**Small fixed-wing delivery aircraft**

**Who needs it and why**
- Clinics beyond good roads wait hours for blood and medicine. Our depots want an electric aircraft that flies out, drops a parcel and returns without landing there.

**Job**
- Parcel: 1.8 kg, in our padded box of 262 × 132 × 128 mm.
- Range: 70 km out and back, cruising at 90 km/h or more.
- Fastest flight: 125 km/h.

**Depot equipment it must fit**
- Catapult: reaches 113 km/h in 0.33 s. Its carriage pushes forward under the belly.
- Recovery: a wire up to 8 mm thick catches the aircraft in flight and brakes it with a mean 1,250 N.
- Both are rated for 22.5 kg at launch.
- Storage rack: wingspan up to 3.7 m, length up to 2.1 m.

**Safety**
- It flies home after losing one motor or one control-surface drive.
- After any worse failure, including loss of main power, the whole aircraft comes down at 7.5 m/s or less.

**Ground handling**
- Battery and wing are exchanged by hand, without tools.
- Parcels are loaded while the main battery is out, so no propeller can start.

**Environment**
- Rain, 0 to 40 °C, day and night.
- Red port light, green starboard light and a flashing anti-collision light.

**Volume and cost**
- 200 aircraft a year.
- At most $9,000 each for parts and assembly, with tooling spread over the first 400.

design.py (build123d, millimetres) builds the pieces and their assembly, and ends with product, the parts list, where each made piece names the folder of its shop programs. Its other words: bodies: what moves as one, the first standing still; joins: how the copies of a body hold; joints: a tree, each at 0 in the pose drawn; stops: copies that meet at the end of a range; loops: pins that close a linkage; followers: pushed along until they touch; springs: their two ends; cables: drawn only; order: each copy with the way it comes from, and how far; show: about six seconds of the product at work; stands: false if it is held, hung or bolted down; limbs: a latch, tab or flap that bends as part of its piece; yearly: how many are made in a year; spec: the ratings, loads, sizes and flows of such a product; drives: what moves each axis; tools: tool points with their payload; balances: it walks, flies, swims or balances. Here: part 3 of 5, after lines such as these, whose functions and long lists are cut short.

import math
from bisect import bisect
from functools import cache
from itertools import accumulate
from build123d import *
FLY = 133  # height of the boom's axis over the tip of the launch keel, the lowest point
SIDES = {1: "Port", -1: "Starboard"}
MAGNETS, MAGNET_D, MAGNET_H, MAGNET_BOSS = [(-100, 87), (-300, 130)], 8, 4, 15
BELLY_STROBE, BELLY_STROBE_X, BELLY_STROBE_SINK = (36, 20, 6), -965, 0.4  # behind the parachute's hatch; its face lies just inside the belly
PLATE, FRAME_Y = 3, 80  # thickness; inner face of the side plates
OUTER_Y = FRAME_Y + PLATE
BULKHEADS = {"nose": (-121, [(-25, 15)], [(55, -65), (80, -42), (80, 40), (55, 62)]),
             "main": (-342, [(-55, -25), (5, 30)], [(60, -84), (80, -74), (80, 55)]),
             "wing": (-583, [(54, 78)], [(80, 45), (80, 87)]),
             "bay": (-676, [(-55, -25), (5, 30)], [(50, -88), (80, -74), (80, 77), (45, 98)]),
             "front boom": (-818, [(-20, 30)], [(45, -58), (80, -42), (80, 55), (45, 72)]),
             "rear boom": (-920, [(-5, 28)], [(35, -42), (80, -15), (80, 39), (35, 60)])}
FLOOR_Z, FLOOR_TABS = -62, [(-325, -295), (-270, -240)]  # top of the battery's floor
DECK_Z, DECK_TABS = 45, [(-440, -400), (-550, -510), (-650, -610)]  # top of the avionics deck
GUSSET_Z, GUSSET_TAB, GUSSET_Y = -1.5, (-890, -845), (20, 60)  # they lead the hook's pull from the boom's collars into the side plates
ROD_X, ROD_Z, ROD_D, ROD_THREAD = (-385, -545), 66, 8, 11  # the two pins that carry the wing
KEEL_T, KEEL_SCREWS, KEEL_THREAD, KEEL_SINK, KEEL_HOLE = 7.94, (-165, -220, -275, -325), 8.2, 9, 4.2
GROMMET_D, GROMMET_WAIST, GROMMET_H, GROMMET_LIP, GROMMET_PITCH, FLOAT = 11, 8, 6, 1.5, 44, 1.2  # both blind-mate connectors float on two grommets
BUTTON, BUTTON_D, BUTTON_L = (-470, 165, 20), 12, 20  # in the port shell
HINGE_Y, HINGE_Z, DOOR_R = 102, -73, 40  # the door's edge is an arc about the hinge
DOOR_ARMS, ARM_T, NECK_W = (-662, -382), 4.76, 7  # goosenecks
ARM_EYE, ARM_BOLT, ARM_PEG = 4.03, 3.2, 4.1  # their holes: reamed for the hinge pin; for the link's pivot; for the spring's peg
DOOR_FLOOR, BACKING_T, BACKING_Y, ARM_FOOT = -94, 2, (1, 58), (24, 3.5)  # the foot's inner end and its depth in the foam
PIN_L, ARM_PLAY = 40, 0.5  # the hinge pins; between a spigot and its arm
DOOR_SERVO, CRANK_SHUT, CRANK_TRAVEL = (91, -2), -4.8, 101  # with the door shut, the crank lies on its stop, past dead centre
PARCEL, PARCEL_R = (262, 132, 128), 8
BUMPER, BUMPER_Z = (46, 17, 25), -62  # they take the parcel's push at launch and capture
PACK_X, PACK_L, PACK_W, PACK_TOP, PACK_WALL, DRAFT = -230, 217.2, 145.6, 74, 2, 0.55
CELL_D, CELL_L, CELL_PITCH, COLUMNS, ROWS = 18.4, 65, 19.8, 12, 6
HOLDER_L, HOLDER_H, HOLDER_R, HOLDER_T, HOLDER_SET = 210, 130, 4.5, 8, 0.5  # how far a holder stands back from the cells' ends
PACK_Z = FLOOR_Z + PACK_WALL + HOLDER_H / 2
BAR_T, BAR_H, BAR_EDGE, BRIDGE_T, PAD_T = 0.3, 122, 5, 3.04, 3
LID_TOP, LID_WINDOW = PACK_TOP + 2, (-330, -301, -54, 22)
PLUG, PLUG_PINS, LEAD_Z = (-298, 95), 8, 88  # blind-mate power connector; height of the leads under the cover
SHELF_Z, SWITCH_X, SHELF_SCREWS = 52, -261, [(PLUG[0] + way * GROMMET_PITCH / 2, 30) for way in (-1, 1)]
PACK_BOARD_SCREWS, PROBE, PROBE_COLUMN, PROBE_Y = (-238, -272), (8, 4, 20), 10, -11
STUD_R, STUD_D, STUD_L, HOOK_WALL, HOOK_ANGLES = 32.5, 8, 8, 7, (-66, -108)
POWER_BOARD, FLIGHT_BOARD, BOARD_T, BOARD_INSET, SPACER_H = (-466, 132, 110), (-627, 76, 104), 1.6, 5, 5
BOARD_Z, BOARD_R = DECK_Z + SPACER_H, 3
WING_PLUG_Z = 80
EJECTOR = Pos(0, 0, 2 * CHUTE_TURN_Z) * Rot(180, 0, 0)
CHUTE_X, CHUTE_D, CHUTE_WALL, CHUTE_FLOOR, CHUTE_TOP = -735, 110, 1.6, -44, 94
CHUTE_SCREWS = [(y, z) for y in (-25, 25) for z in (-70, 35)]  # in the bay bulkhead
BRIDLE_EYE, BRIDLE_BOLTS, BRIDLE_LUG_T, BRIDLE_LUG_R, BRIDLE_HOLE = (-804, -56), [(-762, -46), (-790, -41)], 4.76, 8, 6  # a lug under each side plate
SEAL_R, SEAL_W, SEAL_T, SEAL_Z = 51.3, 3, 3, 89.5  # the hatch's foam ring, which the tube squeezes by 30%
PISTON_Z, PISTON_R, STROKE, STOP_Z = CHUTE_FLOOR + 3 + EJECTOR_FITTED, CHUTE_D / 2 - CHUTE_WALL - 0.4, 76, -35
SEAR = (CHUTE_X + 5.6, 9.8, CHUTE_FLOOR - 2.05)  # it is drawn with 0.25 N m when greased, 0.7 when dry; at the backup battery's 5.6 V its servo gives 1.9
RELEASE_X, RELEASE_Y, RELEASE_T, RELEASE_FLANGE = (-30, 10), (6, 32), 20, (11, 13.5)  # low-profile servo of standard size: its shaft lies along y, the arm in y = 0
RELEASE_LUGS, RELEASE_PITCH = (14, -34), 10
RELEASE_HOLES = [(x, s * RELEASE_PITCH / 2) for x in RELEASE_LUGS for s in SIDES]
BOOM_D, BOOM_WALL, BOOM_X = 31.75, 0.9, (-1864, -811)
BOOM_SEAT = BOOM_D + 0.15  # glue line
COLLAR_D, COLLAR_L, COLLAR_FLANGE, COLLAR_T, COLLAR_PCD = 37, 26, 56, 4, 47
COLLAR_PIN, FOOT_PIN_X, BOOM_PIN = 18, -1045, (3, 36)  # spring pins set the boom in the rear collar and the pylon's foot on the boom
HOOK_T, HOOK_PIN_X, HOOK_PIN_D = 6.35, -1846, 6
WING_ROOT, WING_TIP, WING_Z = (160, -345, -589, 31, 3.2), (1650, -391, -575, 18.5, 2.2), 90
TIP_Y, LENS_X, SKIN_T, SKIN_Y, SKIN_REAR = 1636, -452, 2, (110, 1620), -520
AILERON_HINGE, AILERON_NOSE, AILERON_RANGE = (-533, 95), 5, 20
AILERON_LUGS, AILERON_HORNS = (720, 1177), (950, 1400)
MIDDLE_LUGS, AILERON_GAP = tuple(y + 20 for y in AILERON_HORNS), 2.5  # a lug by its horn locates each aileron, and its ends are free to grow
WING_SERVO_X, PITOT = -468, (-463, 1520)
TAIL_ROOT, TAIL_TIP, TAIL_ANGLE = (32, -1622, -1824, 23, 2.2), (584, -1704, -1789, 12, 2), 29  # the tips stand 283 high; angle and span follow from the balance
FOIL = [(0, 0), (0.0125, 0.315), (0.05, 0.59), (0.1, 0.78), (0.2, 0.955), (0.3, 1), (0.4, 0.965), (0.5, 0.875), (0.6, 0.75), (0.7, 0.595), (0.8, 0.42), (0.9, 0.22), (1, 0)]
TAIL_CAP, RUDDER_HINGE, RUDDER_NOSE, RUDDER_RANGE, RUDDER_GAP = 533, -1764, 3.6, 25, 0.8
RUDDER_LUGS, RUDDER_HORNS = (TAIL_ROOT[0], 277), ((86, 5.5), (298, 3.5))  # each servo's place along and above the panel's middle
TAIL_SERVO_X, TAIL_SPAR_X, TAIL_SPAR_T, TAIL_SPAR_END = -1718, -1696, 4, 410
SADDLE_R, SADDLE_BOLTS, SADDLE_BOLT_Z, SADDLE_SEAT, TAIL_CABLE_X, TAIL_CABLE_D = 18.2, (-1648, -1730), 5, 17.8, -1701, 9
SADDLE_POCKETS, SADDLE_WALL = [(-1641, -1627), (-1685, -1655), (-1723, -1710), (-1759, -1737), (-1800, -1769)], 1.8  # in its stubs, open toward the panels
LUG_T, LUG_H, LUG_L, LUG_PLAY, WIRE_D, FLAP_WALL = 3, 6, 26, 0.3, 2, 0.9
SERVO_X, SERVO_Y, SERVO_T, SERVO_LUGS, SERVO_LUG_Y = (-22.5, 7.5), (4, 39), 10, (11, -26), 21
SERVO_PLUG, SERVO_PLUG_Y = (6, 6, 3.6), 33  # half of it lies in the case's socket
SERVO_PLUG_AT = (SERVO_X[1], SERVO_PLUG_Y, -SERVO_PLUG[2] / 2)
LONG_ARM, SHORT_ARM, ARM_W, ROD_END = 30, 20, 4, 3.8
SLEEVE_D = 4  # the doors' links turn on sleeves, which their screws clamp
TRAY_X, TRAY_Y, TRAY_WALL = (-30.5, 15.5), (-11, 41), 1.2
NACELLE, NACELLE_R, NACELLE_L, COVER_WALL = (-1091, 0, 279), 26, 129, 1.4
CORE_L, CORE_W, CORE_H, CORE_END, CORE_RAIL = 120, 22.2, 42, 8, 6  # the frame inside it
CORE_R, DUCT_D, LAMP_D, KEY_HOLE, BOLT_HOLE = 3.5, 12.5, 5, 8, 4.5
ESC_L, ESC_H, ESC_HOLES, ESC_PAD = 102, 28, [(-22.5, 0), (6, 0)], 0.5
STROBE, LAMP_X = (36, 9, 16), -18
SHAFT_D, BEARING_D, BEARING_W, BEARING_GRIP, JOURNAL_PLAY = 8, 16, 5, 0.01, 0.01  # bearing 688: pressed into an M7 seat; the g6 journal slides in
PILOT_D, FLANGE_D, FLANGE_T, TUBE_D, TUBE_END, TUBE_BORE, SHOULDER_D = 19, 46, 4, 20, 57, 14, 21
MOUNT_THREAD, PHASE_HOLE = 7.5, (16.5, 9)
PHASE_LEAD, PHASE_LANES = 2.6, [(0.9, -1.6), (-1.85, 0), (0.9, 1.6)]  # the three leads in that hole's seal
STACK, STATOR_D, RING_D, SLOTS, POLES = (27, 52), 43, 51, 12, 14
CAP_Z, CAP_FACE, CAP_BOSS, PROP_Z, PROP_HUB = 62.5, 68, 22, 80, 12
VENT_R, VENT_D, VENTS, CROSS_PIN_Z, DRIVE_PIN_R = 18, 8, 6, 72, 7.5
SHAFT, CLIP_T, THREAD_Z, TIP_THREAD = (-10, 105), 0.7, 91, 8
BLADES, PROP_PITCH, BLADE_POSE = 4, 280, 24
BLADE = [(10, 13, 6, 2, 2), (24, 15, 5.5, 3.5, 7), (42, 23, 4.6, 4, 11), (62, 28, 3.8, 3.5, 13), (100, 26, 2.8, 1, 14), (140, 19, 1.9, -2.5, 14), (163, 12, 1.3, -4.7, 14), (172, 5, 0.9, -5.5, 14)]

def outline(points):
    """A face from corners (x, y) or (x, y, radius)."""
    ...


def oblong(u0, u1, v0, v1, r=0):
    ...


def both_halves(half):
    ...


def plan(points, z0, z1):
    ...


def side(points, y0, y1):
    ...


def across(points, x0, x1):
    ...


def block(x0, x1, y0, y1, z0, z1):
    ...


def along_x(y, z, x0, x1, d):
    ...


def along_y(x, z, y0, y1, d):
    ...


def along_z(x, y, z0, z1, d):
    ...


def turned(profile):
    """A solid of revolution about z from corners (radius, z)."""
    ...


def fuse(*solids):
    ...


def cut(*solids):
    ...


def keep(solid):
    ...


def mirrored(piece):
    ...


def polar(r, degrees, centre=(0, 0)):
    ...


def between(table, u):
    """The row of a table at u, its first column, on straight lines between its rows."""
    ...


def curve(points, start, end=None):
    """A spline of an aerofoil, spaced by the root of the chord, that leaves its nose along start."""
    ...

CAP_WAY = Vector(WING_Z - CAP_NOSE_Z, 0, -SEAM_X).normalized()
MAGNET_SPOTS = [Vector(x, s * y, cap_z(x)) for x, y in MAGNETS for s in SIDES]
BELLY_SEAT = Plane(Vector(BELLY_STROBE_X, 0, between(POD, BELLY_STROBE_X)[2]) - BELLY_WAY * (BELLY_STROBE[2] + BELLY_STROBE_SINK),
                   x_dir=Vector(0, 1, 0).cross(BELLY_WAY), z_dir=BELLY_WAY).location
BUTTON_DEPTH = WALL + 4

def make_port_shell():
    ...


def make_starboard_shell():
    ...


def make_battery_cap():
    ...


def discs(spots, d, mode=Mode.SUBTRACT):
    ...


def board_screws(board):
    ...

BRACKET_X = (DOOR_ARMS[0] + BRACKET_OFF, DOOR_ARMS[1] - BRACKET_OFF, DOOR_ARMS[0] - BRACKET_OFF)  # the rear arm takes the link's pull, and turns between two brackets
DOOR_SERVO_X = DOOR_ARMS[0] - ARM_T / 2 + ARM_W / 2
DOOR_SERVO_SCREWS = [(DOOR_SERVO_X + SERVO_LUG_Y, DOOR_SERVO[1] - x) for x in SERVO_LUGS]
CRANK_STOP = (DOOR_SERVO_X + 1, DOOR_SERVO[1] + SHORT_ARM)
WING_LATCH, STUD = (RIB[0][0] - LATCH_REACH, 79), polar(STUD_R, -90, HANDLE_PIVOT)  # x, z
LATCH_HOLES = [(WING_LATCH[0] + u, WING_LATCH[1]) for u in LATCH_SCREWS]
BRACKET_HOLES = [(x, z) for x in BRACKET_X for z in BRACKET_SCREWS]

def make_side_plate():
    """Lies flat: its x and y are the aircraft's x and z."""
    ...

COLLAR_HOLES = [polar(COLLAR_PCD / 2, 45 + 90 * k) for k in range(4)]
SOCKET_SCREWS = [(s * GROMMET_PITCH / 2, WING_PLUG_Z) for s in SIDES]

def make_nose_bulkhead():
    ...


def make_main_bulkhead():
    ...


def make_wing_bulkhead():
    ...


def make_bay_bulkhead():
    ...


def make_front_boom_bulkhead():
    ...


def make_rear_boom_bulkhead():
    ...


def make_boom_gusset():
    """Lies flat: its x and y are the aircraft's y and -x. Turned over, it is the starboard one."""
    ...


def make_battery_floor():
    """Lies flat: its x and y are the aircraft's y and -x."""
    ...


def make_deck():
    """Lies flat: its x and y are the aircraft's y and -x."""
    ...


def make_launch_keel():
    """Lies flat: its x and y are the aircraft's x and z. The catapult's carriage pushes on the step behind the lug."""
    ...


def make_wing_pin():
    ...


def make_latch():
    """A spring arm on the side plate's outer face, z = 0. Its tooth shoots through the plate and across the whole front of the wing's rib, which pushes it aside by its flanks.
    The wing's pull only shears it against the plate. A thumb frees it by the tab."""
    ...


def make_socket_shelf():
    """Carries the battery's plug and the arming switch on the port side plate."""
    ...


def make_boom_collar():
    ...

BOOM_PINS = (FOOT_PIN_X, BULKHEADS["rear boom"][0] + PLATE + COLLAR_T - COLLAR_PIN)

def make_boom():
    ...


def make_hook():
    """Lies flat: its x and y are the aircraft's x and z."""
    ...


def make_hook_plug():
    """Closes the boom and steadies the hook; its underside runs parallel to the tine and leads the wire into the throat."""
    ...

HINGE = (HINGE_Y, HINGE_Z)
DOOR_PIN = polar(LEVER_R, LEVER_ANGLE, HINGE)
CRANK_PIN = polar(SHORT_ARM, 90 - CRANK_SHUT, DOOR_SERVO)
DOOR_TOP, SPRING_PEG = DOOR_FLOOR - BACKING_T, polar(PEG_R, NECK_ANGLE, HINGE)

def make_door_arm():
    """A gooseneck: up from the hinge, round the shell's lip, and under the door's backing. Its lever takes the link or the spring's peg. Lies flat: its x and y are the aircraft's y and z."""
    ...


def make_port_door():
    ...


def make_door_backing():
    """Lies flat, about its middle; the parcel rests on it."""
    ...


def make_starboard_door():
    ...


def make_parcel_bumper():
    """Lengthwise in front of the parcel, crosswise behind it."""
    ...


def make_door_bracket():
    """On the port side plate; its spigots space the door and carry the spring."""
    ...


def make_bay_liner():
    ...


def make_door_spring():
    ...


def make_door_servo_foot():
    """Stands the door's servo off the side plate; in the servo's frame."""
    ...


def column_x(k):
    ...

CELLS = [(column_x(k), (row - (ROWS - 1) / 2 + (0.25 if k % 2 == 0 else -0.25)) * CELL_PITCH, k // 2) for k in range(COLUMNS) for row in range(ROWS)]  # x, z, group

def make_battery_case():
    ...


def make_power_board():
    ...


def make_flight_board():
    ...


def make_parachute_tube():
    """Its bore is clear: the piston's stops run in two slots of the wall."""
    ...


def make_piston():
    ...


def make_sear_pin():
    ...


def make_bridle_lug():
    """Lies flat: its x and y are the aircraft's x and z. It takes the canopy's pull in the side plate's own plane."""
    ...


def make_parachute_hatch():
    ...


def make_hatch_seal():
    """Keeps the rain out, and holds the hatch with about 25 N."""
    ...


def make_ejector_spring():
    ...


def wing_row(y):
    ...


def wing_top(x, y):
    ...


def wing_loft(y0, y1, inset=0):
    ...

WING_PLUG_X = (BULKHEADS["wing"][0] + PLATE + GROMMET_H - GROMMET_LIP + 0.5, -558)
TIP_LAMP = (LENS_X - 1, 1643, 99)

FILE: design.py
@cache
def make_port_wing_tip():
    with BuildPart() as part:
        add(wing_loft(TIP_Y, WING_TIP[0]))
        cut(block(LENS_X, -380, 1600, 1700, 80, 120))
        cut(wing_loft(TIP_Y - 1, WING_TIP[0] - 1.2, 1.2) & block(AILERON_HINGE[0] + 6, LENS_X - 2, 1600, 1700, 80, 120))
        cut(along_x(*TIP_LAMP[1:], LENS_X - 3, LENS_X + 1, 5.1), along_y(*AILERON_HINGE, TIP_Y - 1, TIP_Y + 10, WIRE_D + 0.2), block(LENS_X - 3, LENS_X + 1, TIP_Y - 1, TIP_Y + 3.5, 93, 98))
    return part.part


def make_starboard_wing_tip():
    return mirrored(make_port_wing_tip())


@cache
def make_port_lens():
    with BuildPart() as part:
        add(wing_loft(TIP_Y, WING_TIP[0]))
        keep(block(LENS_X, -380, 1600, 1700, 80, 120))
        cut(wing_loft(TIP_Y - 1, WING_TIP[0] - 1.2, 1.2))
    return part.part


def make_starboard_lens():
    return mirrored(make_port_lens())


PITOT_D, PITOT_WALL, PITOT_DROP, PITOT_L, PITOT_R = 3, 0.4, 28, 30, 6
PITOT_INNER, PITOT_BORE, PITOT_STUB, STATIC_D, STATIC_BACK = 1.4, 0.9, 2, 0.5, 12


def make_pitot_tube():
    """From its seat in the sensor, down and forward. The inner tube carries the total pressure; the room round it, the static pressure from four holes."""
    x = PITOT_L - STATIC_BACK
    with BuildPart() as part:
        with BuildLine(Plane.XZ) as path:
            FilletPolyline((0, 0), (0, -PITOT_DROP), (PITOT_L, -PITOT_DROP), radius=PITOT_R)
        with BuildSketch():
            Circle(PITOT_D / 2)
            Circle(PITOT_D / 2 - PITOT_WALL, mode=Mode.SUBTRACT)
        sweep(path=path.line)
        cut(along_y(x, -PITOT_DROP, -2, 2, STATIC_D), along_z(x, 0, -PITOT_DROP - 2, 2 - PITOT_DROP, STATIC_D))
        add(along_x(0, -PITOT_DROP, PITOT_L - 2, PITOT_L, PITOT_D - PITOT_WALL))
        for d, mode in ((PITOT_INNER, Mode.ADD), (PITOT_BORE, Mode.SUBTRACT)):
            with BuildSketch():
                Circle(d / 2)
            sweep(path=path.line, mode=mode)
            add(along_z(0, 0, 0, PITOT_STUB, d), mode=mode)
    return part.part


# ================================================================ control surfaces and their servos

def flap(skin, inside, hinge, nose, y0, y1, lean, horn_y, horn_z, lug_y=None):
    """A hollow control surface from y0 to y1: a round nose on the hinge wire, ribs, a horn, and a notch for a lug at lug_y. inside(y): its room at y."""
    x, z = hinge
    upper, lower = polar(nose, lean, hinge), polar(nose, -lean, hinge)
    wedge = [upper, polar(30, 90 + lean, upper), (x - 90, z + 30), (x - 90, z - 30), polar(30, -90 - lean, lower), lower]
    count = round((y1 - y0) / 90)
    ribs = [y0 + 1 + (y1 - y0 - 2) * k / count for k in range(count + 1)]
    way = math.copysign(1, horn_z - z)
    with BuildPart() as part:
        add(skin)
        keep(side(wedge, y0 - 1, y1 + 1).fuse(along_y(x, z, y0 - 1, y1 + 1, 2 * nose)))
        add(side([(x + 2, z), (x + 3.5, horn_z + way * 3.5, 3), (x - 3.5, horn_z + way * 3.5, 3), (x - 14, z)], horn_y - ARM_W / 2, horn_y + ARM_W / 2))
        add(along_y(x, horn_z, horn_y, horn_y + way * (ARM_W / 2 + 2), 5.5))  # a boss round the pivot's tip
        rooms = [Solid.make_loft([Wire.make_polygon([(u, y, v) for u, v in inside(y)]) for y in (a + 1, b - 1)], ruled=True) for a, b in zip(ribs, ribs[1:])]
        if lug_y:
            rooms = [room - block(x - 10, x + 10, lug_y - 2, lug_y + LUG_T + 2, z - 10, z + 10) for room in rooms]
            cut(block(x - LUG_H / 2 - LUG_PLAY, x + 10, lug_y - LUG_PLAY, lug_y + LUG_T + LUG_PLAY, z - 10, z + 10))
        cut(*rooms)
        cut(along_y(x, z, y0 - 1, y1 + 1, WIRE_D + 0.3), along_y(x, horn_z, horn_y - 5, horn_y + 5, 1.8), along_y(x - 6, z - 0.4 * (way < 0), y0 - 1, y1 + 1, 4))  # the last lets the powder out
    return part.part


def aileron_inside(y):
    (x, z), rear = AILERON_HINGE, wing_row(y)[1]
    top = lambda u: (u, wing_top(u, y) - FLAP_WALL - 0.1)
    return [(x + 3.4, z), (x + 1, WING_Z + 1.4), (x - 1, WING_Z + FLAP_WALL), (rear + 5, WING_Z + FLAP_WALL), top(rear + 5), top(x - 1.5)]


def spans(lugs, end, gap):
    return [(a + LUG_T + gap, b - gap) for a, b in zip(lugs, (*lugs[1:], end))]


@cache
def aileron(k):
    y0, y1 = spans(AILERON_LUGS, TIP_Y, AILERON_GAP)[k]
    return flap(wing_loft(y0, y1), aileron_inside, AILERON_HINGE, AILERON_NOSE, y0, y1, AILERON_RANGE + 2, AILERON_HORNS[k], AILERON_HINGE[1] - LONG_ARM, MIDDLE_LUGS[k])


def make_port_inner_aileron():
    return aileron(0)


def make_port_outer_aileron():
    return aileron(1)


def make_starboard_inner_aileron():
    return mirrored(aileron(0))


def make_starboard_outer_aileron():
    return mirrored(aileron(1))


def make_hinge_lug():
    """Lies flat, about the hinge wire."""
    with BuildPart() as part:
        with BuildSketch():
            add(outline([(-LUG_H / 2, -LUG_H / 2, LUG_H / 2), (LUG_L, -LUG_H / 2), (LUG_L, LUG_H / 2), (-LUG_H / 2, LUG_H / 2, LUG_H / 2)]))
            discs([(0, 0)], WIRE_D + 0.1)
        extrude(amount=LUG_T)
    return part.part


def make_servo_tray():
    """In the servo's frame; alike at both ends, so that it serves both sides."""
    top, low, w = SERVO_T / 2, -SERVO_T / 2 - TRAY_WALL, TRAY_WALL
    with BuildPart() as part:
        add(plan(oblong(*TRAY_X, *TRAY_Y, 2), low, top))
        cut(plan(oblong(TRAY_X[0] + w, TRAY_X[1] - w, TRAY_Y[0] + w, TRAY_Y[1] - w, 0.8), -top, top))
        fuse(*(along_z(x, SERVO_LUG_Y, low, -1, 6) for x in SERVO_LUGS))
        cut(*(along_z(x, SERVO_LUG_Y, low, 0, 1.8) for x in SERVO_LUGS), block(-40, 20, 29, 37, -3, top))  # the lead's notch
    return part.part


def servo_cover(arm, reach, hinge):
    """In the servo's frame: a plate on the tray, and a fairing over arm, rod and horn that is open behind."""
    low, top, crest, w = SERVO_T / 2, SERVO_T / 2 + TRAY_WALL, arm + 6.5, 1
    rear = [(-reach, crest), (-reach, low + 12), (-hinge + 6, low + 0.3)] if reach > hinge else [(-reach, crest), (-reach, low + 3)]
    with BuildPart() as part:
        add(plan(oblong(*TRAY_X, *TRAY_Y, 2), low, top))
        add(side([(TRAY_X[0], low + 0.3), (arm + 2, low + 0.3), (arm * 0.8, crest, arm * 0.5), *rear], TRAY_Y[0] + 0.6, 7))
        cut(side([(-200, 0), (arm, 0), (arm, low + 4), (arm * 0.8 - w, crest - w, arm * 0.5 - w), (-200, crest - w)], TRAY_Y[0] + 0.6 + w, 7 - w) - block(TRAY_X[1] - 2, 50, -20, 20, 0, top))
        fuse(*(along_z(x, SERVO_LUG_Y, 1, top, 6.4) for x in SERVO_LUGS))
        cut(*(along_z(x, SERVO_LUG_Y, 0, top, 2.4) for x in SERVO_LUGS), *(along_z(x, SERVO_LUG_Y, top - 2, top, 4.6) for x in SERVO_LUGS))
    return part.part


def make_port_wing_fairing():
    return servo_cover(LONG_ARM, WING_SERVO_X - AILERON_HINGE[0] + 23, WING_SERVO_X - AILERON_HINGE[0])


def make_starboard_wing_fairing():
    return mirrored(make_port_wing_fairing())


def make_port_tail_fairing():
    return servo_cover(SHORT_ARM, TAIL_SERVO_X - RUDDER_HINGE - 8, TAIL_SERVO_X - RUDDER_HINGE)


def make_starboard_tail_fairing():
    return mirrored(make_port_tail_fairing())


# ================================================================ tail

def tail_row(r):
    return between([TAIL_ROOT, TAIL_TIP], r)[1:]


def tail_half(x, r):
    front, rear, thick, edge = tail_row(r)
    share = (front - x) / (front - rear)
    return (between(FOIL, share)[1] * thick + edge * share**3) / 2


def tail_section(r, back=0, slim=1.0):
    front, rear, thick, edge = tail_row(r)
    front, thick = front - back, thick * slim
    upper, lower = ([((front + (rear - front) * u, r, way * (v * thick + edge * u**3) / 2), u) for u, v in FOIL] for way in (1, -1))
    return Wire([curve(upper, (0, 0, 1.45 * thick)), Edge.make_line(upper[-1][0], lower[-1][0]), curve(lower, (0, 0, -1.45 * thick))])


def tail_loft(r0, r1):
    return Solid.make_loft([tail_section(r0), tail_section(r1)], ruled=True)


def spar_edges(r):
    """The tail spar's lower and upper edge at r; the upper lies just under the panel's inner face."""
    return between([(TAIL_ROOT[0], -6.5, 10.6), (TAIL_SPAR_END, -2, 5.8)], r)[1:]


def tail_hollows():
    """All that is open to the inner face of the port panel."""
    r0, r1, x = TAIL_ROOT[0] - 1, TAIL_SPAR_END + 1, TAIL_SERVO_X
    groove_end = RUDDER_HORNS[1][0] + 38
    return [across([(r0, spar_edges(r0)[0] - 0.1), (r1, spar_edges(r1)[0] - 0.1), (r1, 20), (r0, 20)], TAIL_SPAR_X - 0.1, TAIL_SPAR_X + TAIL_SPAR_T + 0.1),
            across([(r0, 4), (groove_end, 1), (groove_end, 20), (r0, 20)], x + TRAY_X[1] - 1, TAIL_SPAR_X),  # cable way
            *(plan(oblong(x + TRAY_X[0] - 0.2, x + TRAY_X[1] + 0.2, r + TRAY_Y[0] - 0.2, r + TRAY_Y[1] + 0.2, 2), z - SERVO_T / 2 - TRAY_WALL, 20) for r, z in RUDDER_HORNS),
            *(block(RUDDER_HINGE, RUDDER_HINGE + LUG_L, r - (1 if k == 0 else 0.05), r + LUG_T + 0.05, -LUG_H / 2, 20) for k, r in enumerate(RUDDER_LUGS))]


def rudder_bay():
    return block(-1900, RUDDER_HINGE + RUDDER_NOSE + 1, 0, TAIL_TIP[0], -20, 20)


@cache
def make_port_tail_panel():
    with BuildPart() as part:
        add(tail_loft(TAIL_ROOT[0], TAIL_CAP))
        cut(rudder_bay())
        cut(*tail_hollows())
    return part.part


def make_starboard_tail_panel():
    return mirrored(make_port_tail_panel())


def make_tail_tip():
    end = TAIL_TIP[0]
    with BuildPart() as part:
        add(Solid.make_loft([tail_section(TAIL_CAP), tail_section(end - 12), tail_section(end - 4, 1.5, 0.9), tail_section(end, 5, 0.6)], ruled=True))
        cut(Solid.make_loft([Wire.make_polygon([(x, r, way * (tail_half(x, r) - 1.2)) for way, xs in ((1, (front - 6, front - 28, RUDDER_HINGE + 5)), (-1, (RUDDER_HINGE + 5, front - 28, front - 6))) for x in xs])
                             for r in (TAIL_CAP - 1, end - 8) for front in [tail_row(r)[0]]], ruled=True))
        cut(along_y(RUDDER_HINGE, 0, TAIL_CAP - 1, TAIL_CAP + 10, WIRE_D + 0.2))
    return part.part


def rudder_inside(r):
    x, rear = RUDDER_HINGE, tail_row(r)[1] + 5
    nose, tail = tail_half(x - 2, r) - FLAP_WALL - 0.1, tail_half(rear, r) - FLAP_WALL
    return [(x + 2.2, 0), (x - 2, -nose), (rear, -tail), (rear, tail), (x - 2, nose)]


@cache
def ruddervator(k):
    r0, r1 = spans(RUDDER_LUGS, TAIL_CAP, RUDDER_GAP)[k]
    r, z = RUDDER_HORNS[k]
    return flap(tail_loft(r0, r1), rudder_inside, (RUDDER_HINGE, 0), RUDDER_NOSE, r0, r1, RUDDER_RANGE + 2, r, z + SHORT_ARM)


def make_port_lower_ruddervator():
    return ruddervator(0)


def make_port_upper_ruddervator():
    return ruddervator(1)


def make_starboard_lower_ruddervator():
    return mirrored(ruddervator(0))


def make_starboard_upper_ruddervator():
    return mirrored(ruddervator(1))


def off_panel(r, n):
    """y and z of a place in the port panel."""
    return polar(n, TAIL_ANGLE + 90, polar(r, TAIL_ANGLE))


CROTCH_Z, CROTCH_Y = 26, 21.5


def spar_half(grow=0):
    root, end = TAIL_ROOT[0], TAIL_SPAR_END
    crotch = (CROTCH_Z - spar_edges(root)[1] * math.cos(math.radians(TAIL_ANGLE))) / math.sin(math.radians(TAIL_ANGLE))
    return [off_panel(12, spar_edges(12)[0] - grow), off_panel(end, spar_edges(end)[0] - grow), off_panel(end, spar_edges(end)[1]), (*off_panel(crotch, spar_edges(crotch)[1]), 4)]


def make_tail_spar():
    """One V for both panels; it lies flat, its x and y are the aircraft's y and z."""
    with BuildPart() as part:
        with BuildSketch():
            add(outline(both_halves(spar_half())))
            discs([(0, 0)], 2 * SADDLE_R - 0.8)
        extrude(amount=TAIL_SPAR_T)
    return part.part


def make_tail_saddle():
    root, front, rear, _, _ = TAIL_ROOT
    pockets = [side([(x, way * (tail_half(x, root) - SADDLE_WALL)) for way, xs in ((1, span), (-1, span[::-1])) for x in xs], 8, root + 1) for span in SADDLE_POCKETS]
    with BuildPart() as part:
        add(Plane((front + 8, 0, 0), z_dir=(-1, 0, 0)) * turned([(0, 0), (BOOM_SEAT / 2 + 0.8, 0), (SADDLE_R, 8), (SADDLE_R, front - rear + 8), (BOOM_SEAT / 2 + 0.8, front - rear + 12), (0, front - rear + 12)]))
        fuse(*(Rot(a, 0, 0) * tail_loft(8, TAIL_ROOT[0]) for a in (TAIL_ANGLE, 180 - TAIL_ANGLE)))
        add(side([(-1650, 12), (-1680, CROTCH_Z + 1, 30), (-1722, CROTCH_Z + 1, 30), (-1760, 12)], -CROTCH_Y, CROTCH_Y))
        cut(*(Rot(a, 0, 0) * pocket - along_x(0, 0, -1900, -1600, 2 * SADDLE_R + 1) for a in (TAIL_ANGLE, 180 - TAIL_ANGLE) for pocket in pockets))
        fuse(*(along_y(x, SADDLE_BOLT_Z, -SADDLE_SEAT, SADDLE_SEAT, 8) for x in SADDLE_BOLTS))
        cut(along_x(0, 0, -1900, -1600, BOOM_SEAT), block(-1900, -1600, -30, 30, -30, -4))
        low = spar_half(0.1)
        cut(across(both_halves([low[0], low[1], (low[1][0], 300)]), TAIL_SPAR_X - 0.1, TAIL_SPAR_X + TAIL_SPAR_T + 0.1) - along_x(0, 0, -1900, -1600, 2 * SADDLE_R - 0.8))
        cut(across(both_halves([(5, 10), off_panel(20, 4), off_panel(root + 4, 4), (10, 45)]), TAIL_CABLE_X - 6, TAIL_SPAR_X))  # cable way
        cut(*(along_y(x, SADDLE_BOLT_Z, -30, 30, 3.3) for x in SADDLE_BOLTS), *(along_y(x, SADDLE_BOLT_Z, s * SADDLE_SEAT, s * 40, d) for x in SADDLE_BOLTS for s, d in ((1, 9), (-1, 6.6))))
    return part.part


# ================================================================ bought parts

HEADS = {("ISO7380", 3): (5.7, 1.65, 2), ("ISO7380", 4): (7.6, 2.2, 2.5), ("ISO4762", 2): (3.8, 2, 1.5), ("ISO4762", 3): (5.5, 3, 2.5), ("ISO4762", 4): (7, 4, 3),
         ("ISO10642", 3): (6.72, 1.86, 2), ("ISO10642", 4): (8.96, 2.48, 2.5), ("TAPPING", 2.2): (4.2, 1.8, 0), ("TAPPING", 2.9): (5.5, 2.4, 0)}  # across, high, key
NUTS = {2: (4, 1.6, 2.2), 3: (5.5, 2.4, 4), 4: (7, 3.2, 5), 8: (13, 6.8, 9.2)}  # across the flats, hexagon, overall


def hexagon(flats):
    return [polar(flats / math.sqrt(3), 60 * k) for k in range(6)]


def make_screw(standard, d, length):
    across_head, high, key = HEADS[standard, d]
    r, head = d / 2, across_head / 2
    tip = [(0, -length), (0.1 * d, -length), (r, 0.8 * d - length)] if standard == "TAPPING" else [(0, -length), (0.38 * d, -length), (r, 0.12 * d - length)]
    crown = {"ISO4762": [(r, 0), (head, 0), (head, high - 0.2), (head - 0.2, high), (0, high)], "ISO10642": [(r, -high), (head, 0), (0, 0)],
             "ISO7380": [(r, 0), (head, 0), (head, 0.15 * high), (0.8 * head, 0.6 * high), (0.45 * head, high), (0, high)],
             "TAPPING": [(r, 0), (head, 0), (head, 0.55 * high), (0.65 * head, high), (0, high)]}[standard]
    top = crown[-1][1]
    with BuildPart() as part:
        add(turned(tip + crown))
        if key:
            cut(plan(hexagon(key), top - 0.6 * high, top))
        else:
            cut(*(Rot(0, 0, a) * block(-0.5 * head, 0.5 * head, -0.25, 0.25, top - 0.5 * high, top) for a in (0, 90)))
    return part.part


def make_lock_nut(d):
    flats, high, overall = NUTS[d]
    with BuildPart() as part:
        add(plan(hexagon(flats), 0, high))
        add(turned([(0, high), (0.47 * flats, high), (0.4 * flats, overall), (0, overall)]))
        cut(along_z(0, 0, 0, overall, d))
    return part.part


def make_ring(outer, bore, z0, z1):
    with BuildPart() as part:
        add(turned(oblong(bore / 2, outer / 2, z0, z1)))
    return part.part


def make_dowel(d, length):
    c = min(0.1 * d, 0.8)
    with BuildPart() as part:
        add(turned([(0, 0), (d / 2 - c, 0), (d / 2, c), (d / 2, length - c), (d / 2 - c, length), (0, length)]))
    return part.part


def make_spring_pin(d, length):
    with BuildPart() as part:
        add(turned([(0.3 * d, 0), (d / 2 - 0.3, 0), (d / 2, 0.5), (d / 2, length - 0.5), (d / 2 - 0.3, length), (0.3 * d, length)]))
        cut(block(-0.1, 0.1, 0, d, 0, length))
    return part.part


def make_grommet():
    """Soft rubber on a brass eyelet, which the screw clamps."""
    r, waist, low, high = GROMMET_D / 2, GROMMET_WAIST / 2, GROMMET_LIP, GROMMET_H - GROMMET_LIP
    with BuildPart() as part:
        add(turned([(1.6, 0), (r, 0, 0.7), (r, low), (waist, low), (waist, high), (r, high), (r, GROMMET_H, 0.7), (1.6, GROMMET_H)]))
    return part.part


def make_box(length, width, height, r=2):
    with BuildPart() as part:
        add(plan(oblong(-length / 2, length / 2, -width / 2, width / 2, r), 0, height))
    return part.part


def make_e_clip():
    with BuildPart() as part:
        add(turned(oblong(3, 6, 0, CLIP_T)))
        cut(plan([(0, -2.6), (7, -3.4), (7, 3.4), (0, 2.6)], 0, CLIP_T))
    return part.part


def make_cell():
    with BuildPart() as part:
        add(turned([(0, 0), (CELL_D / 2, 0), (CELL_D / 2, CELL_L - 1.2), (3.3, CELL_L - 1.2), (3.3, CELL_L), (0, CELL_L)]))
    return part.part


def make_thermistor():
    """Its hollow face lies on a cell, whose axis is z."""
    wide, high, long = PROBE
    with BuildPart() as part:
        add(plan(oblong(-wide / 2, wide / 2, CELL_D / 2 - 1, CELL_D / 2 - 1 + high, 0.5), 0, long))
        cut(along_z(0, 0, 0, long, CELL_D + 0.05))
    return part.part


def make_square_tube(width, wall, length):
    with BuildPart() as part:
        add(side(oblong(-width / 2, width / 2, 0, width, 0.5), 0, length))
        cut(side(oblong(wall - width / 2, width / 2 - wall, wall, width - wall), 0, length))
    return part.part


def make_servo(socket=False):
    """With a socket in its side, or with a lead of its own."""
    with BuildPart() as part:
        add(side(oblong(*SERVO_X, -SERVO_T / 2, SERVO_T / 2, 1), *SERVO_Y))
        add(plan(oblong(SERVO_LUGS[1] - 3, SERVO_LUGS[0] + 3, SERVO_LUG_Y - 3.5, SERVO_LUG_Y + 3.5, 2.5), -1, 1))
        cut(along_y(0, 0, SERVO_Y[0], SERVO_Y[0] + 8, 5.1), *(along_z(x, SERVO_LUG_Y, -2, 2, 2.4) for x in SERVO_LUGS))
        if socket:
            cut(Pos(SERVO_PLUG_AT) * plan(oblong(-SERVO_PLUG[0] / 2, SERVO_PLUG[0] / 2, -SERVO_PLUG[1] / 2, SERVO_PLUG[1] / 2, 0.5), 0, SERVO_PLUG[2]))
    return part.part


def make_release_servo():
    with BuildPart() as part:
        add(side(oblong(*RELEASE_X, -RELEASE_T / 2, RELEASE_T / 2, 1.5), *RELEASE_Y))
        fuse(side(oblong(RELEASE_LUGS[1] - 3.2, RELEASE_LUGS[0] + 3.2, -9, 9, 2), *RELEASE_FLANGE), along_y(0, 0, SERVO_Y[0], RELEASE_Y[0], 12))
        cut(along_y(0, 0, SERVO_Y[0], SERVO_Y[0] + 8, 5.1), *(along_y(x, z, *RELEASE_FLANGE, 3.4) for x, z in RELEASE_HOLES))
    return part.part


def make_servo_arm(length, hole=1.8):
    """The output shaft, with its arm on a 25-tooth spline."""
    with BuildPart() as part:
        add(side([(4, 0), (3.2, length), (-3.2, length), (-4, 0)], -ARM_W / 2, ARM_W / 2))
        fuse(along_y(0, 0, -ARM_W / 2, ARM_W / 2, 9), along_y(0, length, -ARM_W / 2, ARM_W / 2, 6.6), along_y(0, 0, 0, SERVO_Y[0] + 7.9, 5))
        cut(along_y(0, length, -3, 3, hole))
    return part.part


def make_link(length, pin=2.2, play=0.1):
    """A carbon rod with a ball end or an eye each side; it runs along -x."""
    with BuildPart() as part:
        add(along_x(0, 0, -length, 0, 2.4))
        for x, way in ((0, -1), (-length, 1)):
            fuse(along_y(x, 0, -ROD_END / 2, ROD_END / 2, pin + 4.2), along_x(0, 0, x, x + way * 12, 3.4))
        cut(*(along_y(x, 0, -3, 3, pin + play) for x in (0, -length)))
    return part.part


def make_stator():
    pitch, (low, high) = 360 / SLOTS, STACK
    with BuildPart() as part:
        with BuildSketch(Plane.XY.offset(low)):
            Circle(STATOR_D / 2)
            Circle(STATOR_D / 2 - 1.3, mode=Mode.SUBTRACT)
            with PolarLocations(STATOR_D / 2, SLOTS, pitch / 2):
                Rectangle(4, 1.6, mode=Mode.SUBTRACT)
            Circle(12.5)
            with PolarLocations(16, SLOTS):
                Rectangle(9.4, 3)
            Circle(TUBE_D / 2, mode=Mode.SUBTRACT)
        extrude(amount=high - low)
        fuse(*(Rot(0, 0, k * pitch) * across(oblong(-3.1, 3.1, low - 4.5, high + 4.5, 3), 13, 19.8) for k in range(SLOTS)))  # coils
    return part.part


def make_magnet_ring():
    with BuildPart() as part:
        with BuildSketch(Plane.XY.offset(STACK[0])):
            Circle(RING_D / 2 - 0.02)
            Circle(24, mode=Mode.SUBTRACT)
            with PolarLocations(STATOR_D / 2 + 1.7, POLES):
                Rectangle(2.6, 7.6)
        extrude(amount=STACK[1] - STACK[0])
    return part.part


def make_propeller(way):
    """way: 1 if it pulls toward its own +z, -1 if it pushes; the two turn against each other."""
    def blade(behind):
        sections = []
        for r, chord, thick, rake, stagger in BLADE:
            angle, z = min(math.atan(PROP_PITCH / (2 * math.pi * r)), math.radians(55)), PROP_Z + PROP_HUB / 2 + way * (rake - behind * stagger)
            sections.append(Wire(Edge.make_ellipse(chord / 2, thick / 2, Plane((r, 0, z), x_dir=(0, math.cos(angle), way * math.sin(angle)), z_dir=(1, 0, 0)))))
        return Solid.make_loft(sections)

    with BuildPart() as part:
        add(along_z(0, 0, PROP_Z, PROP_Z + PROP_HUB, 28))
        fuse(*(Rot(0, 0, k * 360 / BLADES) * blade(k % 2 == 0) for k in range(BLADES)))
        cut(along_z(0, 0, PROP_Z - 5, PROP_Z + 20, SHAFT_D), *(along_z(0, s * DRIVE_PIN_R, PROP_Z, PROP_Z + 7, 3.1) for s in SIDES))
        cut(along_z(0, 0, PROP_Z - 5, PROP_Z, CAP_BOSS + 2), along_z(0, 0, PROP_Z + PROP_HUB, PROP_Z + 20, 18))
    return part.part


def make_lamp():
    with BuildPart() as part:
        add(turned([(0, 0), (2.9, 0), (2.9, 1), (2.5, 1), (2.5, 8.6, 2.49), (0, 8.6)]))
        add(block(-1.5, 1.5, -0.25, 0.25, -4, 0))
    return part.part


def make_strobe():
    """An emitter on each side; its spigot carries the lead through the frame."""
    with BuildPart() as part:
        fuse(make_box(*STROBE), along_z(0, 0, -CORE_RAIL, 0, LAMP_D - 0.1))
    return part.part


def make_o_ring(bore, cord):
    with BuildPart() as part:
        Torus((bore + cord) / 2, cord / 2)
    return part.part


def make_phase_seal():
    with BuildPart() as part:
        add(along_z(0, 0, 0, FLANGE_T, PHASE_HOLE[1]))
        cut(*(along_z(*p, 0, FLANGE_T, PHASE_LEAD) for p in PHASE_LANES))
    return part.part


def make_button():
    with BuildPart() as part:
        add(turned([(0, -BUTTON_L), (4, -BUTTON_L), (4, -BUTTON_DEPTH), (BUTTON_D / 2 - 0.05, -BUTTON_DEPTH), (BUTTON_D / 2 - 0.05, 0), (7, 0), (6.5, 1.2), (4, 1.2), (4, 0.6), (0, 0.6)]))
    return part.part


def make_switch():
    with BuildPart() as part:
        fuse(block(-6.5, 6.5, -4, 4, -13, -3), block(-5, 5, -0.4, 0.4, -18.1, -13), along_z(0, 0, -3, 5, 6), along_z(0, 0, 5, 14.7, 3))
    return part.part


def make_panel_nut():
    with BuildPart() as part:
        add(plan(hexagon(8), 0, 2))
        cut(along_z(0, 0, 0, 2, 6))
    return part.part


FLANGE_L, LUG_MOUTH, PLUG_FACE = GROMMET_PITCH + 13, GROMMET_WAIST - 1.2, SHELF_Z + GROMMET_H - GROMMET_LIP  # the grommets slip into open lugs

def make_battery_plug():
    """On the aircraft's side, where its bare pins are dead. Their tapered tips find the socket's funnels."""
    pin = turned([(0, 0), (2.25, 0), (2.25, 9.5), (0.8, 12.5), (0, 12.5)])
    with BuildPart() as part:
        fuse(block(-15, 15, -6, 6, SHELF_Z - 14, PLUG_FACE), plan(oblong(-FLANGE_L / 2, FLANGE_L / 2, -7, 7, 3), SHELF_Z + GROMMET_LIP, PLUG_FACE))
        fuse(*(Pos(s * PLUG_PINS, 0, PLUG_FACE) * pin for s in SIDES))
        cut(*(along_z(s * GROMMET_PITCH / 2, 0, SHELF_Z, PLUG_FACE, GROMMET_WAIST) for s in SIDES))
        cut(*(block(*sorted((s * GROMMET_PITCH / 2, s * FLANGE_L)), -LUG_MOUTH / 2, LUG_MOUTH / 2, SHELF_Z, PLUG_FACE) for s in SIDES))
    return part.part


def make_battery_socket():
    """On the pack, with its contacts deep in their bores. Its flange lies under the lid's ear, and its solder cups stand up."""
    bore = turned([(0, 0), (4.2, 0), (2.3, 3), (2.3, 12.5), (0, 12.5)])
    with BuildPart() as part:
        fuse(block(-15, 15, -6, 6, PLUG_FACE + 1, LID_TOP), block(-17, 17, -8, 8, PACK_TOP - 2, PACK_TOP), *(along_z(s * PLUG_PINS, 0, LID_TOP, LEAD_Z + 2, 4.5) for s in SIDES))
        cut(*(Pos(s * PLUG_PINS, 0, PLUG_FACE + 1) * bore for s in SIDES))
    return part.part


def plug_blade(*stations):
    """The wing plug's blade, or the room for it; stations: x, and how much larger it is all round."""
    return Solid.make_loft([Plane.YZ.offset(x) * outline(oblong(-11 - more, 11 + more, WING_PLUG_Z - 3 - more, WING_PLUG_Z + 3 + more)).outer_wire() for x, more in stations], ruled=True)


def make_wing_plug():
    x0, x1 = WING_PLUG_X
    with BuildPart() as part:
        fuse(block(x0, x1, -15, 15, WING_PLUG_Z - 7, 102), plug_blade((x0, 0), (x0 - 7, 0), (x0 - 9, -1)))
    return part.part


def make_wing_socket():
    x = BULKHEADS["wing"][0] + PLATE
    face = x + GROMMET_H - GROMMET_LIP
    with BuildPart() as part:
        fuse(block(x - 12, face, -15, 15, WING_PLUG_Z - 6, WING_PLUG_Z + 6), across(oblong(-FLANGE_L / 2, FLANGE_L / 2, WING_PLUG_Z - 6.5, WING_PLUG_Z + 6.5, 3), x + GROMMET_LIP, face))
        cut(plug_blade((face, 0.2 + FLOAT), (face - 2, 0.2), (face - 9.5, 0.2)), *(along_x(y, z, x, face, GROMMET_WAIST) for y, z in SOCKET_SCREWS))
        cut(*(block(x, face, *sorted((y, 2 * y)), z - LUG_MOUTH / 2, z + LUG_MOUTH / 2) for y, z in SOCKET_SCREWS))
    return part.part


def make_air_sensor():
    with BuildPart() as part:
        add(block(-10, 10, -10, 10, 0, 8))
        cut(along_z(0, 0, 0, 4, PITOT_D + 0.1), along_z(0, 0, 4, 5, PITOT_D - 2 * PITOT_WALL), along_z(0, 0, 5, 4.5 + PITOT_STUB, PITOT_INNER + 0.1))  # seat, static port, total port
    return part.part


def make_parachute():
    r, low, top = CHUTE_D / 2 - 7, PISTON_Z + 3, CHUTE_TOP - 5
    with BuildPart() as part:
        add(turned([(0, low), (r, low, 8), (r, top, 8), (0, top)]))
    return part.part


# ================================================================ places

X, Y, Z = Vector(1, 0, 0), Vector(0, 1, 0), Vector(0, 0, 1)
HOME, ALOFT = Location(), Pos(0, 0, FLY)


def at(p, way, x_dir=None):
    return Plane(p, x_dir=x_dir, z_dir=way).location


def upright(y, x=0, z=0):
    """For a flat piece that stands along the aircraft, with its port face at y."""
    return at((x, y, z), -Y, X)


def crosswise(x):
    return at((x, 0, 0), X, Y)


def spot(place, p=(0, 0, 0)):
    return (place * Pos(p)).position


def toward(place, v):
    return spot(place, v) - spot(place)


def placed(piece, places):
    return [ALOFT * place * piece for place in places]


def link_place(p, q, axis):
    """A link from the pin p to the pin q."""
    return at(p, (p - q).cross(axis), p - q)


PANELS = {s: Rot(s * TAIL_ANGLE, 0, 0) for s in SIDES}
MOTORS = {s: at(Vector(NACELLE) + X * s * CORE_L / 2, X * s, Y * s) for s in (1, -1)}  # front, rear
ROTORS = {s: motor * Rot(0, 0, s * BLADE_POSE) for s, motor in MOTORS.items()}
ENDS = {1: "front", -1: "rear"}
NACELLE_SIDES = [Pos(NACELLE), Pos(NACELLE) * Rot(0, 0, 180)]
CONTROLLERS = [place * upright(CORE_W / 2 - ESC_PAD) for place in NACELLE_SIDES]

# Each control surface: its piece, side, the frame of its servo (z out of the foam), the arm's length, and a point of its hinge
SURFACES = [*((f"{SIDES[s]} {name} aileron", s, at((WING_SERVO_X, s * y, AILERON_HINGE[1]), -Z, X), LONG_ARM, Vector(AILERON_HINGE[0], s * y, AILERON_HINGE[1]))
              for s in SIDES for name, y in zip(("inner", "outer"), AILERON_HORNS)),
            *((f"{SIDES[s]} {name} ruddervator", s, PANELS[s] * Pos(TAIL_SERVO_X, s * r, z), SHORT_ARM, spot(PANELS[s], (RUDDER_HINGE, s * r, 0)))
              for s in SIDES for name, (r, z) in zip(("lower", "upper"), RUDDER_HORNS))]
STATIONS = [(s, frame, arm, spot(frame).X - hinge.X) for _, s, frame, arm, hinge in SURFACES]
WING_STATIONS, TAIL_STATIONS = STATIONS[:4], STATIONS[4:]
LINK_OFF = ARM_W / 2 + ROD_END / 2 + 0.1
PIVOT_OFF = ARM_W / 2 + ROD_END + 0.2
CASE_MIDDLE = Pos(sum(SERVO_X), 0, 0)

DOOR_SERVOS = {s: at((DOOR_SERVO_X, s * DOOR_SERVO[0], DOOR_SERVO[1]), -Y, -Z) for s in SIDES}
CRANK_PINS, DOOR_PINS = ({s: Vector(DOOR_SERVO_X, s * y, z) for s in SIDES} for y, z in (CRANK_PIN, DOOR_PIN))
DOOR_SPRING = at((BRACKET_X[1] + 5.9, *HINGE), X, Y)
DOOR_SPRINGS = [DOOR_SPRING, Pos(sum(DOOR_ARMS), 0, 0) * Rot(0, 0, 180) * DOOR_SPRING]
SEAR_SERVO = EJECTOR * at(SEAR, -Y, -X)
CHUTE = EJECTOR * Pos(CHUTE_X, 0, 0)
PISTON_STOPS = [CHUTE * at((0, s * PISTON_R, STOP_Z), Y * s) for s in (-1, 1)]  # port, starboard
BOARD_SCREWS = [*board_screws(POWER_BOARD), *board_screws(FLIGHT_BOARD)]
INNER_FACE, OUTER_FACE = BRIDGE_T / 2 + BAR_T, BRIDGE_T / 2 + BAR_T + CELL_L
HOLDER_Y = CELL_L / 2 - HOLDER_SET
PROBE_CELL = (PROBE_COLUMN + 1) * ROWS - 1  # the top one of its column
THERMISTOR = Vector(PACK_X + CELLS[PROBE_CELL][0], PROBE_Y, PACK_Z + CELLS[PROBE_CELL][1])
MODEM, BACKUP, ANTENNA = (-368, -36, DECK_Z), (-368, 36, DECK_Z), (-400, -OUTER_Y, 10)
PARCEL_AT = Vector(sum(DOOR_ARMS) / 2, 0, DOOR_FLOOR)
COLLARS = [at((BULKHEADS[name][0] + PLATE + COLLAR_T, 0, 0), -X, Y) for name in ("front boom", "rear boom")]
PIN_ENDS = (DOOR_ARMS[0] - PIN_L / 2, DOOR_ARMS[1] + ARM_T / 2 + ARM_PLAY)  # the rear pin is centred on its arm
GROMMETS = [*(Pos(x, PLUG[1], SHELF_Z) for x, _ in SHELF_SCREWS), *(at((BULKHEADS["wing"][0] + PLATE, y, z), X) for y, z in SOCKET_SCREWS)]
SERVOS = [frame * Rot(90 - 90 * s, 0, 0) for s, frame, _, _ in STATIONS]
WING_WIRE, TAIL_WIRE = (AILERON_LUGS[0] + 0.2, TIP_Y + 9.5), (TAIL_ROOT[0] + 0.2, TAIL_CAP + 9.5)


def bar_x(*groups):
    return PACK_X + (column_x(2 * groups[0]) + column_x(2 * groups[-1] + 1)) / 2


def bar_place(s, face, *groups):
    return upright(s * face + (BAR_T if (s > 0) == (face == OUTER_FACE) else 0), bar_x(*groups), PACK_Z)


BUSBARS = [(s, face, (g, g + 1)) for s in SIDES for face, firsts in ((OUTER_FACE, (0, 2, 4)), (INNER_FACE, (1, 3))) for g in firsts]

if __name__ == "__main__":
    small_screw, tapping_screw, short_screw = make_screw("TAPPING", 2.2, 9.5), make_screw("TAPPING", 2.9, 9.5), make_screw("ISO7380", 3, 6)
    assembly = Compound(children=[
        *placed(make_side_plate(), [upright(OUTER_Y), upright(-FRAME_Y)]),  # Side plate
        *placed(make_nose_bulkhead(), [crosswise(BULKHEADS["nose"][0])]),  # Nose bulkhead
        *placed(make_main_bulkhead(), [crosswise(BULKHEADS["main"][0])]),  # Main bulkhead
        *placed(make_wing_bulkhead(), [crosswise(BULKHEADS["wing"][0])]),  # Wing bulkhead
        *placed(make_bay_bulkhead(), [crosswise(BULKHEADS["bay"][0])]),  # Bay bulkhead
        *placed(make_front_boom_bulkhead(), [crosswise(BULKHEADS["front boom"][0])]),  # Front boom bulkhead
        *placed(make_rear_boom_bulkhead(), [crosswise(BULKHEADS["rear boom"][0])]),  # Rear boom bulkhead
        *placed(make_battery_floor(), [at((0, 0, FLOOR_Z - PLATE), Z, Y)]),  # Battery floor
        *placed(make_boom_gusset(), [at((0, 0, GUSSET_Z + PLATE * (s < 0)), Z * s, Y * s) for s in SIDES]),  # Boom gusset
        *placed(make_deck(), [at((0, 0, DECK_Z - PLATE), Z, Y)]),  # Deck
        *placed(make_launch_keel(), [upright(KEEL_T / 2)]),  # Launch keel
        *placed(make_screw("ISO10642", 4, 10), [Pos(x, 0, FLOOR_Z) for x in KEEL_SCREWS]),  # Keel screw
        *placed(make_wing_pin(), [at((x, -FRAME_Y, ROD_Z), Y) for x in ROD_X]),  # Wing pin
        *placed(make_screw("ISO7380", 4, 12), [at((x, s * OUTER_Y, ROD_Z), Y * s) for s in SIDES for x in ROD_X]),  # Wing pin screw
        *placed(make_latch(), [at((WING_LATCH[0], s * OUTER_Y, WING_LATCH[1]), Y * s, X) for s in SIDES]),  # Latch
        *placed(tapping_screw, [at((x, s * FRAME_Y, z), Y * -s) for s in SIDES for x, z in LATCH_HOLES + SHELF_SCREWS * (s > 0) + BRACKET_HOLES]),  # Side screw
        *placed(make_ring(STUD_D, 4, 0, STUD_L), [at((STUD[0], s * OUTER_Y, STUD[1]), Y * s) for s in SIDES]),  # Battery stud
        *placed(make_screw("ISO7380", 4, 10), [at((STUD[0], s * FRAME_Y, STUD[1]), Y * -s) for s in SIDES]),  # Stud screw
        *placed(make_socket_shelf(), [HOME]),  # Socket shelf
        *placed(make_battery_plug(), [Pos(*PLUG)]),  # Battery plug
        *placed(make_grommet(), GROMMETS),  # Grommet
        *placed(make_screw("TAPPING", 2.9, 16), [place * Pos(0, 0, GROMMET_H) for place in GROMMETS[:2]]),  # Plug screw
        *placed(make_switch(), [at((SWITCH_X, PLUG[1], SHELF_Z), Z, Y)]),  # Arming switch
        *placed(make_panel_nut(), [Pos(SWITCH_X, PLUG[1], SHELF_Z)]),  # Switch nut
        *placed(make_wing_socket(), [HOME]),  # Wing socket
        *placed(make_screw("ISO7380", 3, 14), [place * Pos(0, 0, GROMMET_H) for place in GROMMETS[2:]]),  # Socket screw
        *placed(make_lock_nut(3), [at((BULKHEADS["wing"][0], y, z), -X) for y, z in SOCKET_SCREWS]),  # Socket nut
        *placed(make_boom_collar(), COLLARS),  # Boom collar
        *placed(make_screw("ISO7380", 3, 8), [collar * Pos(*p, COLLAR_T + PLATE) for collar in COLLARS for p in COLLAR_HOLES]),  # Collar screw
        *placed(make_boom(), [HOME]),  # Boom
        *placed(make_spring_pin(*BOOM_PIN), [at((x, -BOOM_PIN[1] / 2, 0), Y) for x in BOOM_PINS]),  # Boom pin
        *placed(make_ring(BOOM_D - 2 * BOOM_WALL - 0.05, 27, -6, 2), [crosswise(BOOM_X[1])]),  # Boom bush
        *placed(make_hook(), [upright(HOOK_T / 2)]),  # Hook
        *placed(make_hook_plug(), [HOME]),  # Hook plug
        *placed(make_dowel(HOOK_PIN_D, 32), [at((HOOK_PIN_X, -16, 0), Y)]),  # Hook pin
        *placed(make_port_shell(), [HOME]),  # Port shell
        *placed(make_starboard_shell(), [HOME]),  # Starboard shell
        *placed(make_battery_cap(), [HOME]),  # Battery cap
        *placed(make_ring(MAGNET_D, 0, 0, MAGNET_H), [at(p, CAP_WAY * way) for way in (-1, 1) for p in MAGNET_SPOTS]),  # Cap magnet
        *placed(make_button(), [at(BUTTON, Y)]),  # Door button
        *placed(make_box(*BELLY_STROBE), [BELLY_SEAT]),  # Belly strobe

        *placed(make_port_door(), [HOME]),  # Port door
        *placed(make_starboard_door(), [HOME]),  # Starboard door
        *placed(make_door_backing(), [Pos(PARCEL_AT.X, s * sum(BACKING_Y) / 2, DOOR_TOP) for s in SIDES]),  # Door backing
        *placed(make_door_arm(), [Pos(x, 0, 0) * Rot(0, 0, turn) * crosswise(-ARM_T / 2) for turn in (0, 180) for x in DOOR_ARMS]),  # Door arm
        *placed(make_dowel(4, 10), [at((x + s * ARM_T / 2, s * SPRING_PEG[0], SPRING_PEG[1]), X * -s) for s, x in zip(SIDES, DOOR_ARMS[::-1])]),  # Spring peg
        *placed(make_door_bracket(), [Pos(x, 0, 0) * Rot(0, 0, turn) for turn in (0, 180) for x in BRACKET_X]),  # Door bracket
        *placed(make_dowel(4, PIN_L), [at((x, s * HINGE_Y, HINGE_Z), X * way) for s in SIDES for x, way in zip(PIN_ENDS, (1, -1))]),  # Door pin
        *placed(make_door_spring(), DOOR_SPRINGS),  # Door spring
        *placed(make_door_servo_foot(), [DOOR_SERVOS[1] * CASE_MIDDLE * Rot(0, 180, 0), DOOR_SERVOS[-1]]),  # Door servo foot
        *placed(make_servo(), DOOR_SERVOS.values()),  # Door servo
        *placed(make_servo_arm(SHORT_ARM, 3), [DOOR_SERVOS[s] * Rot(0, -90 - s * CRANK_SHUT, 0) for s in SIDES]),  # Door crank
        *placed(make_screw("ISO4762", 2, 16), [at((x, s * (DOOR_SERVO[0] + 1), z), Y * s) for s in SIDES for x, z in DOOR_SERVO_SCREWS]),  # Door servo screw
        *placed(make_lock_nut(2), [at((x, s * FRAME_Y, z), Y * -s) for s in SIDES for x, z in DOOR_SERVO_SCREWS]),  # Door servo nut
        *placed(make_screw("ISO4762", 3, 8), [at((CRANK_STOP[0], s * OUTER_Y, CRANK_STOP[1]), Y * s) for s in SIDES]),  # Crank stop
        *placed(make_lock_nut(3), [at((CRANK_STOP[0], s * FRAME_Y, CRANK_STOP[1]), Y * -s) for s in SIDES]),  # Crank stop nut
        *placed(make_link(math.dist(CRANK_PIN, DOOR_PIN), SLEEVE_D, ARM_EYE - 4), [Pos(-LINK_OFF, 0, 0) * link_place(CRANK_PINS[s], DOOR_PINS[s], X) for s in SIDES]),  # Door link
        *placed(make_ring(SLEEVE_D, 3.1, ARM_W / 2, PIVOT_OFF), [at(pins[s], -X) for s in SIDES for pins in (CRANK_PINS, DOOR_PINS)]),  # Pivot sleeve
        *placed(make_screw("ISO7380", 3, 8), [at(CRANK_PINS[s] - X * PIVOT_OFF, -X) for s in SIDES]),  # Crank pivot
        *placed(make_screw("ISO7380", 3, 14), [at(DOOR_PINS[s] - X * PIVOT_OFF, -X) for s in SIDES]),  # Door pivot
        *placed(make_lock_nut(3), [at(DOOR_PINS[s] + X * (ARM_T - ARM_W / 2), X) for s in SIDES]),  # Door pivot nut
        *placed(make_bay_liner(), [HOME]),  # Bay liner
        *placed(make_parcel_bumper(), [Pos(BULKHEADS["main"][0] - BUMPER[0] / 2, 0, BUMPER_Z), at((BULKHEADS["bay"][0] + PLATE + BUMPER[1] / 2, 0, BUMPER_Z), Z, Y)]),  # Parcel bumper
        *placed(make_box(*PARCEL, PARCEL_R), [Pos(PARCEL_AT)]),  # Parcel

        *placed(make_power_board(), [Pos(POWER_BOARD[0], 0, BOARD_Z)]),  # Power board
        *placed(make_flight_board(), [Pos(FLIGHT_BOARD[0], 0, BOARD_Z)]),  # Flight board
        *placed(make_ring(7, 3.2, 0, SPACER_H), [Pos(*p, DECK_Z) for p in BOARD_SCREWS]),  # Board spacer
        *placed(make_screw("ISO7380", 3, 14), [Pos(*p, BOARD_Z + BOARD_T) for p in BOARD_SCREWS]),  # Board screw
        *placed(make_lock_nut(3), [at((*p, DECK_Z - PLATE), -Z) for p in BOARD_SCREWS]),  # Board nut
        *placed(make_box(36, 56, 11), [Pos(MODEM)]),  # Modem
        *placed(make_box(32, 58, 12), [Pos(BACKUP)]),  # Backup battery
        *placed(make_box(90, 12, 2), [at(ANTENNA, -Y, Z)]),  # Antenna

        *placed(make_parachute_tube(), [EJECTOR]),  # Parachute tube
        *placed(make_ejector_spring(), [CHUTE * Pos(0, 0, CHUTE_FLOOR + 3)]),  # Ejector spring
        *placed(make_piston(), [EJECTOR]),  # Piston
        *placed(make_sear_pin(), [CHUTE]),  # Sear pin
        *placed(make_ring(4, 3, -6, 0), PISTON_STOPS),  # Piston insert
        *placed(make_parachute(), [CHUTE]),  # Parachute
        *placed(make_parachute_hatch(), [EJECTOR]),  # Parachute hatch
        *placed(make_hatch_seal(), [CHUTE * Pos(0, 0, SEAL_Z)]),  # Hatch seal
        *placed(make_release_servo(), [SEAR_SERVO]),  # Release servo
        *placed(make_servo_arm(SHORT_ARM), [SEAR_SERVO]),  # Sear
        *placed(tapping_screw, [SEAR_SERVO * at((x, RELEASE_FLANGE[1], z), Y) for x, z in RELEASE_HOLES]),  # Release servo screw
        *placed(make_screw("ISO4762", 3, 6), PISTON_STOPS),  # Piston stop
        *placed(tapping_screw, [at((BULKHEADS["bay"][0] + PLATE, y, z), X) for y, z in CHUTE_SCREWS]),  # Tube screw
        *placed(make_bridle_lug(), [upright(FRAME_Y), upright(BRIDLE_LUG_T - FRAME_Y)]),  # Bridle lug
        *placed(make_screw("ISO7380", 4, 14), [at((x, s * (FRAME_Y - BRIDLE_LUG_T), z), Y * -s) for s in SIDES for x, z in BRIDLE_BOLTS]),  # Bridle bolt
        *placed(make_lock_nut(4), [at((x, s * OUTER_Y, z), Y * s) for s in SIDES for x, z in BRIDLE_BOLTS]),  # Bridle nut

        *placed(make_battery_case(), [HOME]),  # Battery case
